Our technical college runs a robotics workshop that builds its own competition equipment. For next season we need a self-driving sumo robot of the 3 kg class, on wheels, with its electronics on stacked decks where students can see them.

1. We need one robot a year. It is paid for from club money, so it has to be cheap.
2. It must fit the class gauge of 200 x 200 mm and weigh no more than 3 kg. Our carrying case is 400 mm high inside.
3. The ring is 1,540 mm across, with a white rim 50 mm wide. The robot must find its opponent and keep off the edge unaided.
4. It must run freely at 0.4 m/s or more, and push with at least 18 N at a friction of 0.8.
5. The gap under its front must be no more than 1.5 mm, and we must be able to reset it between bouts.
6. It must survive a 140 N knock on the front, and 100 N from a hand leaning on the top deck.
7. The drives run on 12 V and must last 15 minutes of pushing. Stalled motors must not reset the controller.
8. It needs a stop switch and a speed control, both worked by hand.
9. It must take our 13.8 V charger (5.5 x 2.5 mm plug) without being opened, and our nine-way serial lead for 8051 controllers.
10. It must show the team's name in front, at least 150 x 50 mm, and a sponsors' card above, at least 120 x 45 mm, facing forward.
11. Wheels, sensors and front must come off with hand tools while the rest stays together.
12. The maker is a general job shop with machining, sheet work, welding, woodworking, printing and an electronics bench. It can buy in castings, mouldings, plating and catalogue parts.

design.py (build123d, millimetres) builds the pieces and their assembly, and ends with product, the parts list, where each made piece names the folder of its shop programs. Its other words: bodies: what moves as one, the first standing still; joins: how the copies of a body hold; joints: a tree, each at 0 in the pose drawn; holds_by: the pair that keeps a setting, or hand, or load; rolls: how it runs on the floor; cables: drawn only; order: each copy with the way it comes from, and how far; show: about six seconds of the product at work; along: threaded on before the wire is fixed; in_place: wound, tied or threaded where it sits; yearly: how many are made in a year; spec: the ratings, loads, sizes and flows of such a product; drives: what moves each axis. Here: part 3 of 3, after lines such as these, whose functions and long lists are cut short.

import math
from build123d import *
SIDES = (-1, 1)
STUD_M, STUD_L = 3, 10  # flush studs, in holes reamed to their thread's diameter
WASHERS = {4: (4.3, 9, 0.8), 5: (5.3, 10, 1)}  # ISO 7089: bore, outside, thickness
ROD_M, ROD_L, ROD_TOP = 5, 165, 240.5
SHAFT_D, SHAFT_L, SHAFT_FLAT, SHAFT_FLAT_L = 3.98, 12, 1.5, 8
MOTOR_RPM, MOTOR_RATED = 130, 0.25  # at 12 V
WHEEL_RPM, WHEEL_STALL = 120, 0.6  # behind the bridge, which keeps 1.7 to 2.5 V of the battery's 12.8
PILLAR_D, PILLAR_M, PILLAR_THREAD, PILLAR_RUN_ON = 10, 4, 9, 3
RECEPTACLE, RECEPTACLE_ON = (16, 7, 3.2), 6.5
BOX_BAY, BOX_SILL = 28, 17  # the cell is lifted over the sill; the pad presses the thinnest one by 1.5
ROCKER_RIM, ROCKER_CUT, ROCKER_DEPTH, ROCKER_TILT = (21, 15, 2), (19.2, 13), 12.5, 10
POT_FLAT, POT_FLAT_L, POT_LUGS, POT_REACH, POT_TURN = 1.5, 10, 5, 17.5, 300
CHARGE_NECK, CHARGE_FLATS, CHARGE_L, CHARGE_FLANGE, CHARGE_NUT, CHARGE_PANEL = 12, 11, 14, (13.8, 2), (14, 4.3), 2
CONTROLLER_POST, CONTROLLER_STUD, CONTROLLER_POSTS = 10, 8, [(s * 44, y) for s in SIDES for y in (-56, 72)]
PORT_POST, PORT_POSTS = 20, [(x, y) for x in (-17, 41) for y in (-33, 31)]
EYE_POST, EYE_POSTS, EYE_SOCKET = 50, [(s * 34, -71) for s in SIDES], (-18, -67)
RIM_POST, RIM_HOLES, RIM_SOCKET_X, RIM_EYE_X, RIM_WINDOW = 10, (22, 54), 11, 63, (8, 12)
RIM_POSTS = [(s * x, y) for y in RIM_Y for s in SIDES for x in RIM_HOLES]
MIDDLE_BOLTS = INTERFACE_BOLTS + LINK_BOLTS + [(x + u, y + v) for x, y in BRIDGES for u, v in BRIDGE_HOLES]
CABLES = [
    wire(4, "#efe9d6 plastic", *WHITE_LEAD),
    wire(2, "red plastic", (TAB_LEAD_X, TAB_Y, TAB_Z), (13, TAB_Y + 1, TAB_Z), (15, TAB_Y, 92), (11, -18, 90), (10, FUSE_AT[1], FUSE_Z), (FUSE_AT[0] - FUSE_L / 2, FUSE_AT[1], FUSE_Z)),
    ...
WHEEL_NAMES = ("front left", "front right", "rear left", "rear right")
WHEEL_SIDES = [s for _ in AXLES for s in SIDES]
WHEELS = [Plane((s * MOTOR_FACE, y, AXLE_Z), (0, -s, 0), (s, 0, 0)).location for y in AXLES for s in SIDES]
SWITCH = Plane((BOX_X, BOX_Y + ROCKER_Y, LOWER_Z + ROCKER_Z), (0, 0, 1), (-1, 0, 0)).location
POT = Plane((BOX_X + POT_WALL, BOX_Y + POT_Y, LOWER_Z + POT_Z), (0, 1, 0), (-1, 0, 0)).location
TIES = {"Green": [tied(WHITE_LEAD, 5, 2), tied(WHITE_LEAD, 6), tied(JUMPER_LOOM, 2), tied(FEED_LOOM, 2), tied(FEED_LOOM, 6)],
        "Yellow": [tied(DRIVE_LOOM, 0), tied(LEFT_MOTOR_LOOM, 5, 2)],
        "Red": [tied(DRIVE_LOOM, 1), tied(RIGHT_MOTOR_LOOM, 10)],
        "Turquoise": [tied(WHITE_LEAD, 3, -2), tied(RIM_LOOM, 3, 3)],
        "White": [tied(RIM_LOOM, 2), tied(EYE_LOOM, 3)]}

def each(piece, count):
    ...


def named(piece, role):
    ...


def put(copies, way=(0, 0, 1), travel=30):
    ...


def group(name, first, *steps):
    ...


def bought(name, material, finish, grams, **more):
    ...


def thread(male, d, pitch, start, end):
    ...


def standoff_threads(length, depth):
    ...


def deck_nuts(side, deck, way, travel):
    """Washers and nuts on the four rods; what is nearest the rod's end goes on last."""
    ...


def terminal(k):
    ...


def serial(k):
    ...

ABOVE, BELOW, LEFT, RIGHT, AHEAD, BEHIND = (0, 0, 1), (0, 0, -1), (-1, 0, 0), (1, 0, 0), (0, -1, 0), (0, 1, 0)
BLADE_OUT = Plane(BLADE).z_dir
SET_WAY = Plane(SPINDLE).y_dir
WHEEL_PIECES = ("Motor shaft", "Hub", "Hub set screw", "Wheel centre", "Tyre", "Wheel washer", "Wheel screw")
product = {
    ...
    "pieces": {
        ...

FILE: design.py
        "Eye standoff": bought("hexagon standoff M3 x 50, female-female, 5.5 across flats, brass", "brass", "brass", 10.4, threads=standoff_threads(EYE_POST, 8)),
        "Port standoff": bought("hexagon standoff M3 x 20, female-female, 5.5 across flats, brass", "brass", "nickel", 3.5, threads=standoff_threads(PORT_POST, 10)),
        "Controller standoff": bought(f"male-female hexagon standoff M3 x {CONTROLLER_POST} + {CONTROLLER_STUD}, 5.5 across flats, brass", "brass", "nickel", 2.2,
                                      threads=[thread(True, 3, 0.5, (0, 0, -0.75), (0, 0, -CONTROLLER_STUD)), standoff_threads(CONTROLLER_POST, 6)[1]]),
        "Board spacer": bought("round spacer M3 x 3, bore 3.2, outside 6, nylon", "pa6", "natural white nylon", 0.07),
        "Rim standoff": {"bought": f"STANDOFF M3x{RIM_POST}"},
        "Wheel washer": bought("large washer ISO 7093 M4, 12 x 1, blackened", "mild steel", "blackened steel", 0.8),
        "Wheel screw": {"bought": "ISO4762 M4x10", "finish": "blackened steel"},
        "Motor screw": {"bought": "ISO7380 M3x6"},
        "Blade screw": {"bought": "ISO7380 M3x8", "finish": "zinc steel"},
        "Clinch nut": {"bought": "CLINCH M3"},
        "Wave washer": {"bought": "DIN137 M3"},
        "Hub set screw": {"bought": "ISO4026 M3x5"},
        "Knob set screw": {"bought": "ISO4026 M3x8"},
        **{f"Stud M{m}x{STUD_L}": {"bought": f"STUD M{m}x{STUD_L}"} for m in (STUD_M, PILLAR_M)},
        "Corner rod": {"bought": f"ROD M{ROD_M}x{ROD_L}", "finish": "zinc steel"},
        "Thin nut": {"bought": f"ISO4035 M{ROD_M}"},
        **{f"Screw {size}": {"bought": f"ISO7045 {size}"} for size in ("M3x6", "M3x10", "M3x14", "M4x10", "M4x14")},
        "Lock nut": {"bought": "ISO10511 M3"},
        **{f"Nut M{m}": {"bought": f"ISO4032 M{m}"} for m in WASHERS},
        **{f"Washer M{m}": {"bought": f"ISO7089 M{m}"} for m in WASHERS},
    },
    "bodies": {
        "frame": ["Base plate-1"],
        **{f"{name} wheel": [f"{piece}-{k}" for piece in WHEEL_PIECES] for k, name in enumerate(WHEEL_NAMES, 1)},
        "knob": ["Potentiometer shaft-1", "Knob-1", "Knob set screw-1"],
        "rocker": ["Master rocker-1"],
    },
    "joins": [
        *[[f"Tyre-{k}", f"Wheel centre-{k}", "glue"] for k in range(1, 5)],  # stretched on over contact cement
        *[[stud, "Blade-1", "press"] for stud in named("Stud M3x10", "blade")],
        *[[stud, "Base plate-1", "press"] for stud in named("Stud M3x10", "bar") + each("Rim standoff", len(RIM_POSTS))],
        *[[stud, f"Deck bearer-{k % 2 + 1}", "press"] for k, stud in enumerate(each("Stud M4x10", 4))],
        *[[nut, f"{hand} blade bracket-1", "press"] for hand in ("Left", "Right") for role in ("toe", "foot") for nut in named("Clinch nut", f"{hand} {role}")],
        *[[f"{screw}-{k}", f"Hub-{k}", "glue"] for screw in ("Hub set screw", "Wheel screw") for k in range(1, 5)],
        *[[screw, f"Gear motor-{k // 2 + 1}", "glue"] for k, screw in enumerate(each("Motor screw", 8))],
        ["Blade label-1", "Blade-1", "glue"], ["Sign card-1", "Sign plate-1", "glue"],
        ["Foam pad-1", "Battery strap-1", "glue"], ["Foam pad-2", "Switch box-1", "glue"],
        ["Master switch-1", "Switch box-1", "snap"],
        ["Logic battery-1", "Switch box-1", "rests"],  # behind the sill, and wedged there by the foam pad
        *[[f"Motor tie-{k}", f"Gear motor-{k}", "tie"] for k in range(1, 5)], ["Fuse tie-1", "Fuse holder-1", "tie"], ["Fuse tie-1", "Lower deck-1", "tie"],
        *[[f"Terminal clamps-{k}", board, "solder"] for k, board in enumerate(("Interface board-1", "Interface board-1", "Link board-1"), 1)],
        *[[f"Box header-{k}", f"{board} board-1", "solder"] for k, board in enumerate(("Port", "Interface", "Controller", "Link"), 1)],
        *[[f"{ribbon} ribbon-1", f"Ribbon plug-{k}", "crimp"] for k, ribbon in enumerate(("Sensor", "Sensor", "Drive", "Drive"), 1)],
        *[[f"{part}-{k}", f"Bridge board-{k}", "solder"] for part in ("Bridge chip", "Heat sink") for k in (1, 2)],
        *[[part, "Controller board-1", "solder"] for part in ("Serial socket-1", "Serial socket-2", "Power jack-1", "Stack contacts-1")],
        ["Stack header-1", "Port board-1", "solder"],
        *[[f"Ribbon plug-{k}", f"Box header-{k}", "press"] for k in range(1, 5)], ["Power plug-1", "Power jack-1", "press"],
        *[[receptacle, "Motor battery-1", "press"] for receptacle in ("Tab receptacle-1", "Black receptacle-1")], ["Battery clip-1", "Logic battery-1", "press"],
    ],
    "joints": [
        *[{"name": f"{name} wheel", "type": "hinge", "on": "frame", "moves": f"{name} wheel", "at": list(place.position), "axis": [1, 0, 0]} for name, place in zip(WHEEL_NAMES, WHEELS)],
        {"name": "speed knob", "type": "hinge", "on": "frame", "moves": "knob", "at": list(POT.position), "axis": [1, 0, 0], "range": [-POT_TURN / 2, POT_TURN / 2],
         "holds_by": ["Potentiometer shaft-1", "Potentiometer-1"]},
        {"name": "master switch", "type": "hinge", "on": "frame", "moves": "rocker", "at": list((SWITCH * Pos(0, 0, ROCKER_RIM[2] / 2)).position), "axis": [0, 1, 0],
         "range": [0, 2 * ROCKER_TILT], "holds_by": ["Master rocker-1", "Master switch-1"]},
    ],
    "drives": [{"joint": f"{name} wheel", "by": [f"Gear motor-{k}", f"Motor shaft-{k}"], "rated": MOTOR_RATED, "peak": WHEEL_STALL, "speed": 6 * WHEEL_RPM}
               for k, name in enumerate(WHEEL_NAMES, 1)],
    "rolls": {"along": list(AHEAD), "wheels": [[f"{name} wheel", f"Tyre-{k}"] for k, name in enumerate(WHEEL_NAMES, 1)]},
    "cables": CABLES,
    "order": [
        {"put": ["Base plate-1"]},
        put(named("Stud M3x10", "bar") + each("Rim standoff", len(RIM_POSTS))),
        put(each("Motor bracket", 4)),
        put(named("Screw M3x10", "base"), travel=60), put(named("Lock nut", "base"), BELOW),
        *[{"put": [f"Gear motor-{k}", f"Motor shaft-{k}"], "path": [[-s * (SHAFT_L + 1), 0, 0], [0, 0, 60]]} for k, s in enumerate(WHEEL_SIDES, 1)],
        *[put([f"Motor screw-{2 * k - 1}", f"Motor screw-{2 * k}"], (s, 0, 0)) for k, s in enumerate(WHEEL_SIDES, 1)],
        {"put": each("Motor tie", 4), "in_place": "tied"},
        put(each("Pillar", 2), travel=50), put(each("Screw M4x10", 2), BELOW),
        group("strap", "Battery strap-1", put("Foam pad-1", BELOW, 60)), put("@strap", travel=70),
        put(named("Screw M3x10", "strap"), travel=70), put(named("Lock nut", "strap"), BELOW),
        group("switch box", "Switch box-1",
              {"put": ["Potentiometer-1", "Potentiometer shaft-1"], "from": list(RIGHT), "travel": 40},
              put("Potentiometer nut-1", LEFT), put("Knob-1", LEFT), put("Knob set screw-1", SET_WAY),
              put(["Master switch-1", "Master rocker-1"], LEFT), put("Foam pad-2", travel=40),
              put(["Charge socket-1", "Charge contacts-1"], BEHIND), {"put": ["Charge nut-1"], "path": [[0, -CHARGE_L - 4, 0], [0, 0, 40]]}),
        *[group(f"bearer {k}", f"Deck bearer-{k}", put([f"Stud M4x10-{k}", f"Stud M4x10-{k + 2}"])) for k in (1, 2)],
        group("lower deck", "Lower deck-1", put("@bearer 1", BELOW), put("@bearer 2", BELOW), put(each("Corner rod", 4)), put(named("Thin nut", "under lower"), BELOW, 20),
              put(named("Washer M5", "over lower"), travel=ROD_L), put(named("Thin nut", "over lower"), travel=ROD_L),
              put("@switch box"), put(named("Screw M3x14", "box"), travel=50), put(named("Lock nut", "box"), BELOW),
              put("Fuse holder-1"), {"put": ["Fuse tie-1"], "in_place": "tied"}, put(each("Pillar", 6)[2:], BELOW)),
        put("@lower deck", travel=70), put(each("Screw M4x10", 4)[2:], BELOW), put(each("Rear foot", 2), BELOW), put(each("Screw M4x14", 4)[2:], BELOW), put(named("Washer M4", "deck")), put(each("Screw M4x14", 2)),
        *deck_nuts("under", "middle", ABOVE, 100),
        group("interface", "Interface board-1", put(terminal(1)), put(terminal(2)), put("Box header-2"), put(each("Coding peg", 2), AHEAD)),
        group("link", "Link board-1", put(terminal(3)), put("Box header-4")),
        *[group(f"bridge {k}", f"Bridge board-{k}", put(f"Bridge chip-{k}"), put(f"Heat sink-{k}"), put(named("Screw M3x6", "sink")[k - 1], AHEAD)) for k in (1, 2)],
        group("middle deck", "Middle deck-1", put(each("Board spacer", len(MIDDLE_BOLTS))), put("@interface"), put("@link"), put("@bridge 1"), put("@bridge 2"),
              put(named("Screw M3x14", "middle")), put(named("Lock nut", "middle"), BELOW)),
        put("@middle deck", travel=100), *deck_nuts("over", "middle", ABOVE, 100),
        put(["Eye harness plug-1", "Rim harness plug-1"], AHEAD), put(["Ribbon plug-2", "Ribbon plug-4"]),
        *deck_nuts("under", "top", ABOVE, 30),
        group("port board", "Port board-1", put("Box header-1"), put("Stack header-1", BELOW)),
        group("controller", "Controller board-1", put(serial(1)), put(serial(2)), put("Power jack-1"), put(["Stack socket-1", "Stack contacts-1"]), put("Box header-3", BELOW),
              put(each("Port standoff", 4)), put(named("Screw M3x6", "post"), BELOW), put("@port board"), put(named("Screw M3x6", "port"))),
        *[group(f"stay {k}", f"Sign stay-{k}", put(named("Nut M4", "over top")[k - 1], BELOW, 20), put(named("Washer M4", "over top")[k - 1], BELOW, 20),
                put(named("Nut M4", "under sign")[k - 1], travel=20)) for k in (1, 2)],
        group("top deck", "Top deck-1", put(each("Controller standoff", 4)), put(named("Lock nut", "top"), BELOW), put("@controller"), put(named("Screw M3x6", "controller")),
              put("@stay 1"), put("@stay 2"), put(named("Washer M4", "under top"), BELOW), put(named("Nut M4", "under top"), BELOW), put("Ribbon plug-3", BELOW)),
        put("@top deck"), *deck_nuts("over", "top", ABOVE, 30),
        # Each ribbon has both plugs crimped on beforehand, and passes its slot with them
        put("Ribbon plug-1"), {"put": ["Sensor ribbon-1", "Drive ribbon-1"], "in_place": "threaded"}, put("Power plug-1", AHEAD),
        group("sign", "Sign plate-1", put("Sign card-1", AHEAD)), put("@sign"),
        put(named("Washer M4", "over sign"), travel=60), put(named("Nut M4", "over sign"), travel=60),
        # What is changed most goes on last, with the tower standing
        group("eyes", "Eye board-1", put("Eye hood-1"), put(each("Eye standoff", 2), BELOW), put(named("Screw M3x10", "hood"))),
        put("@eyes", AHEAD, 45), put(named("Screw M3x10", "eye"), BELOW),
        *[group(f"{hand} bracket", f"{hand} blade bracket-1", put(named("Clinch nut", f"{hand} toe"), -BLADE_OUT, 10), put(named("Clinch nut", f"{hand} foot"), travel=8))
          for hand in ("Left", "Right")],
        group("blade", "Blade-1", put(named("Stud M3x10", "blade"), BLADE_OUT), put("Blade label-1", BLADE_OUT), put("@Left bracket", -BLADE_OUT), put("@Right bracket", -BLADE_OUT),
              put(each("Wave washer", 2), -BLADE_OUT), put(named("Lock nut", "blade"), -BLADE_OUT), put(named("Blade screw", "blade"), BLADE_OUT)),
        put("@blade", AHEAD, 45), put(named("Blade screw", "foot"), BELOW),
        put(each("Rim board", 4), BELOW), put(named("Screw M3x6", "rim"), BELOW),
        *[step for k, s in enumerate(WHEEL_SIDES, 1) for step in (
            put(f"Hub-{k}", (s, 0, 0)), put(f"Hub set screw-{k}", BELOW, 20),
            group(f"wheel {k}", f"Wheel centre-{k}", put(f"Tyre-{k}", (s, 0, 0))), put(f"@wheel {k}", (s, 0, 0)),
            put(f"Wheel washer-{k}", (s, 0, 0)), put(f"Wheel screw-{k}", (s, 0, 0)))],
        put("Motor battery-1", BELOW, 75), put("Battery bar-1", BELOW), put(named("Lock nut", "bar"), BELOW),
        *[{"put": [name], "path": [[-s * (RECEPTACLE_ON + 2), 0, 0], [0, 0, 45], [0, 120, 0]]} for s, name in zip(SIDES, ("Black receptacle-1", "Tab receptacle-1"))],
        group("logic battery", "Logic battery-1", put("Battery clip-1")), {"put": ["@logic battery"], "path": [[0, 0, BOX_SILL - 1], [0, 60, 0]]},
        {"put": [tie for name, spots in TIES.items() for tie in each(f"{name} tie", len(spots))], "in_place": "tied"},
    ],
    "show": [
        {"move": {"master switch": 2 * ROCKER_TILT}, "seconds": 0.4},
        {"move": {"speed knob": POT_TURN / 2}, "seconds": 0.8},
        {"move": {"roll": 80}, "seconds": 1},
        {"move": {"roll": 400}, "seconds": 1.3},
        {"move": {"roll": 0}, "seconds": 2.5},
    ],
    "spec": {
        "grams": 2700,
        "size": [198, 198, 344],
        "volts": 12,
        "loads": [{"on": "Blade-1", "newtons": 140, "way": list(BEHIND)},
                  {"on": "Top deck-1", "newtons": 100, "way": list(BELOW)}],  # a hand that leans on the tower
    },
}
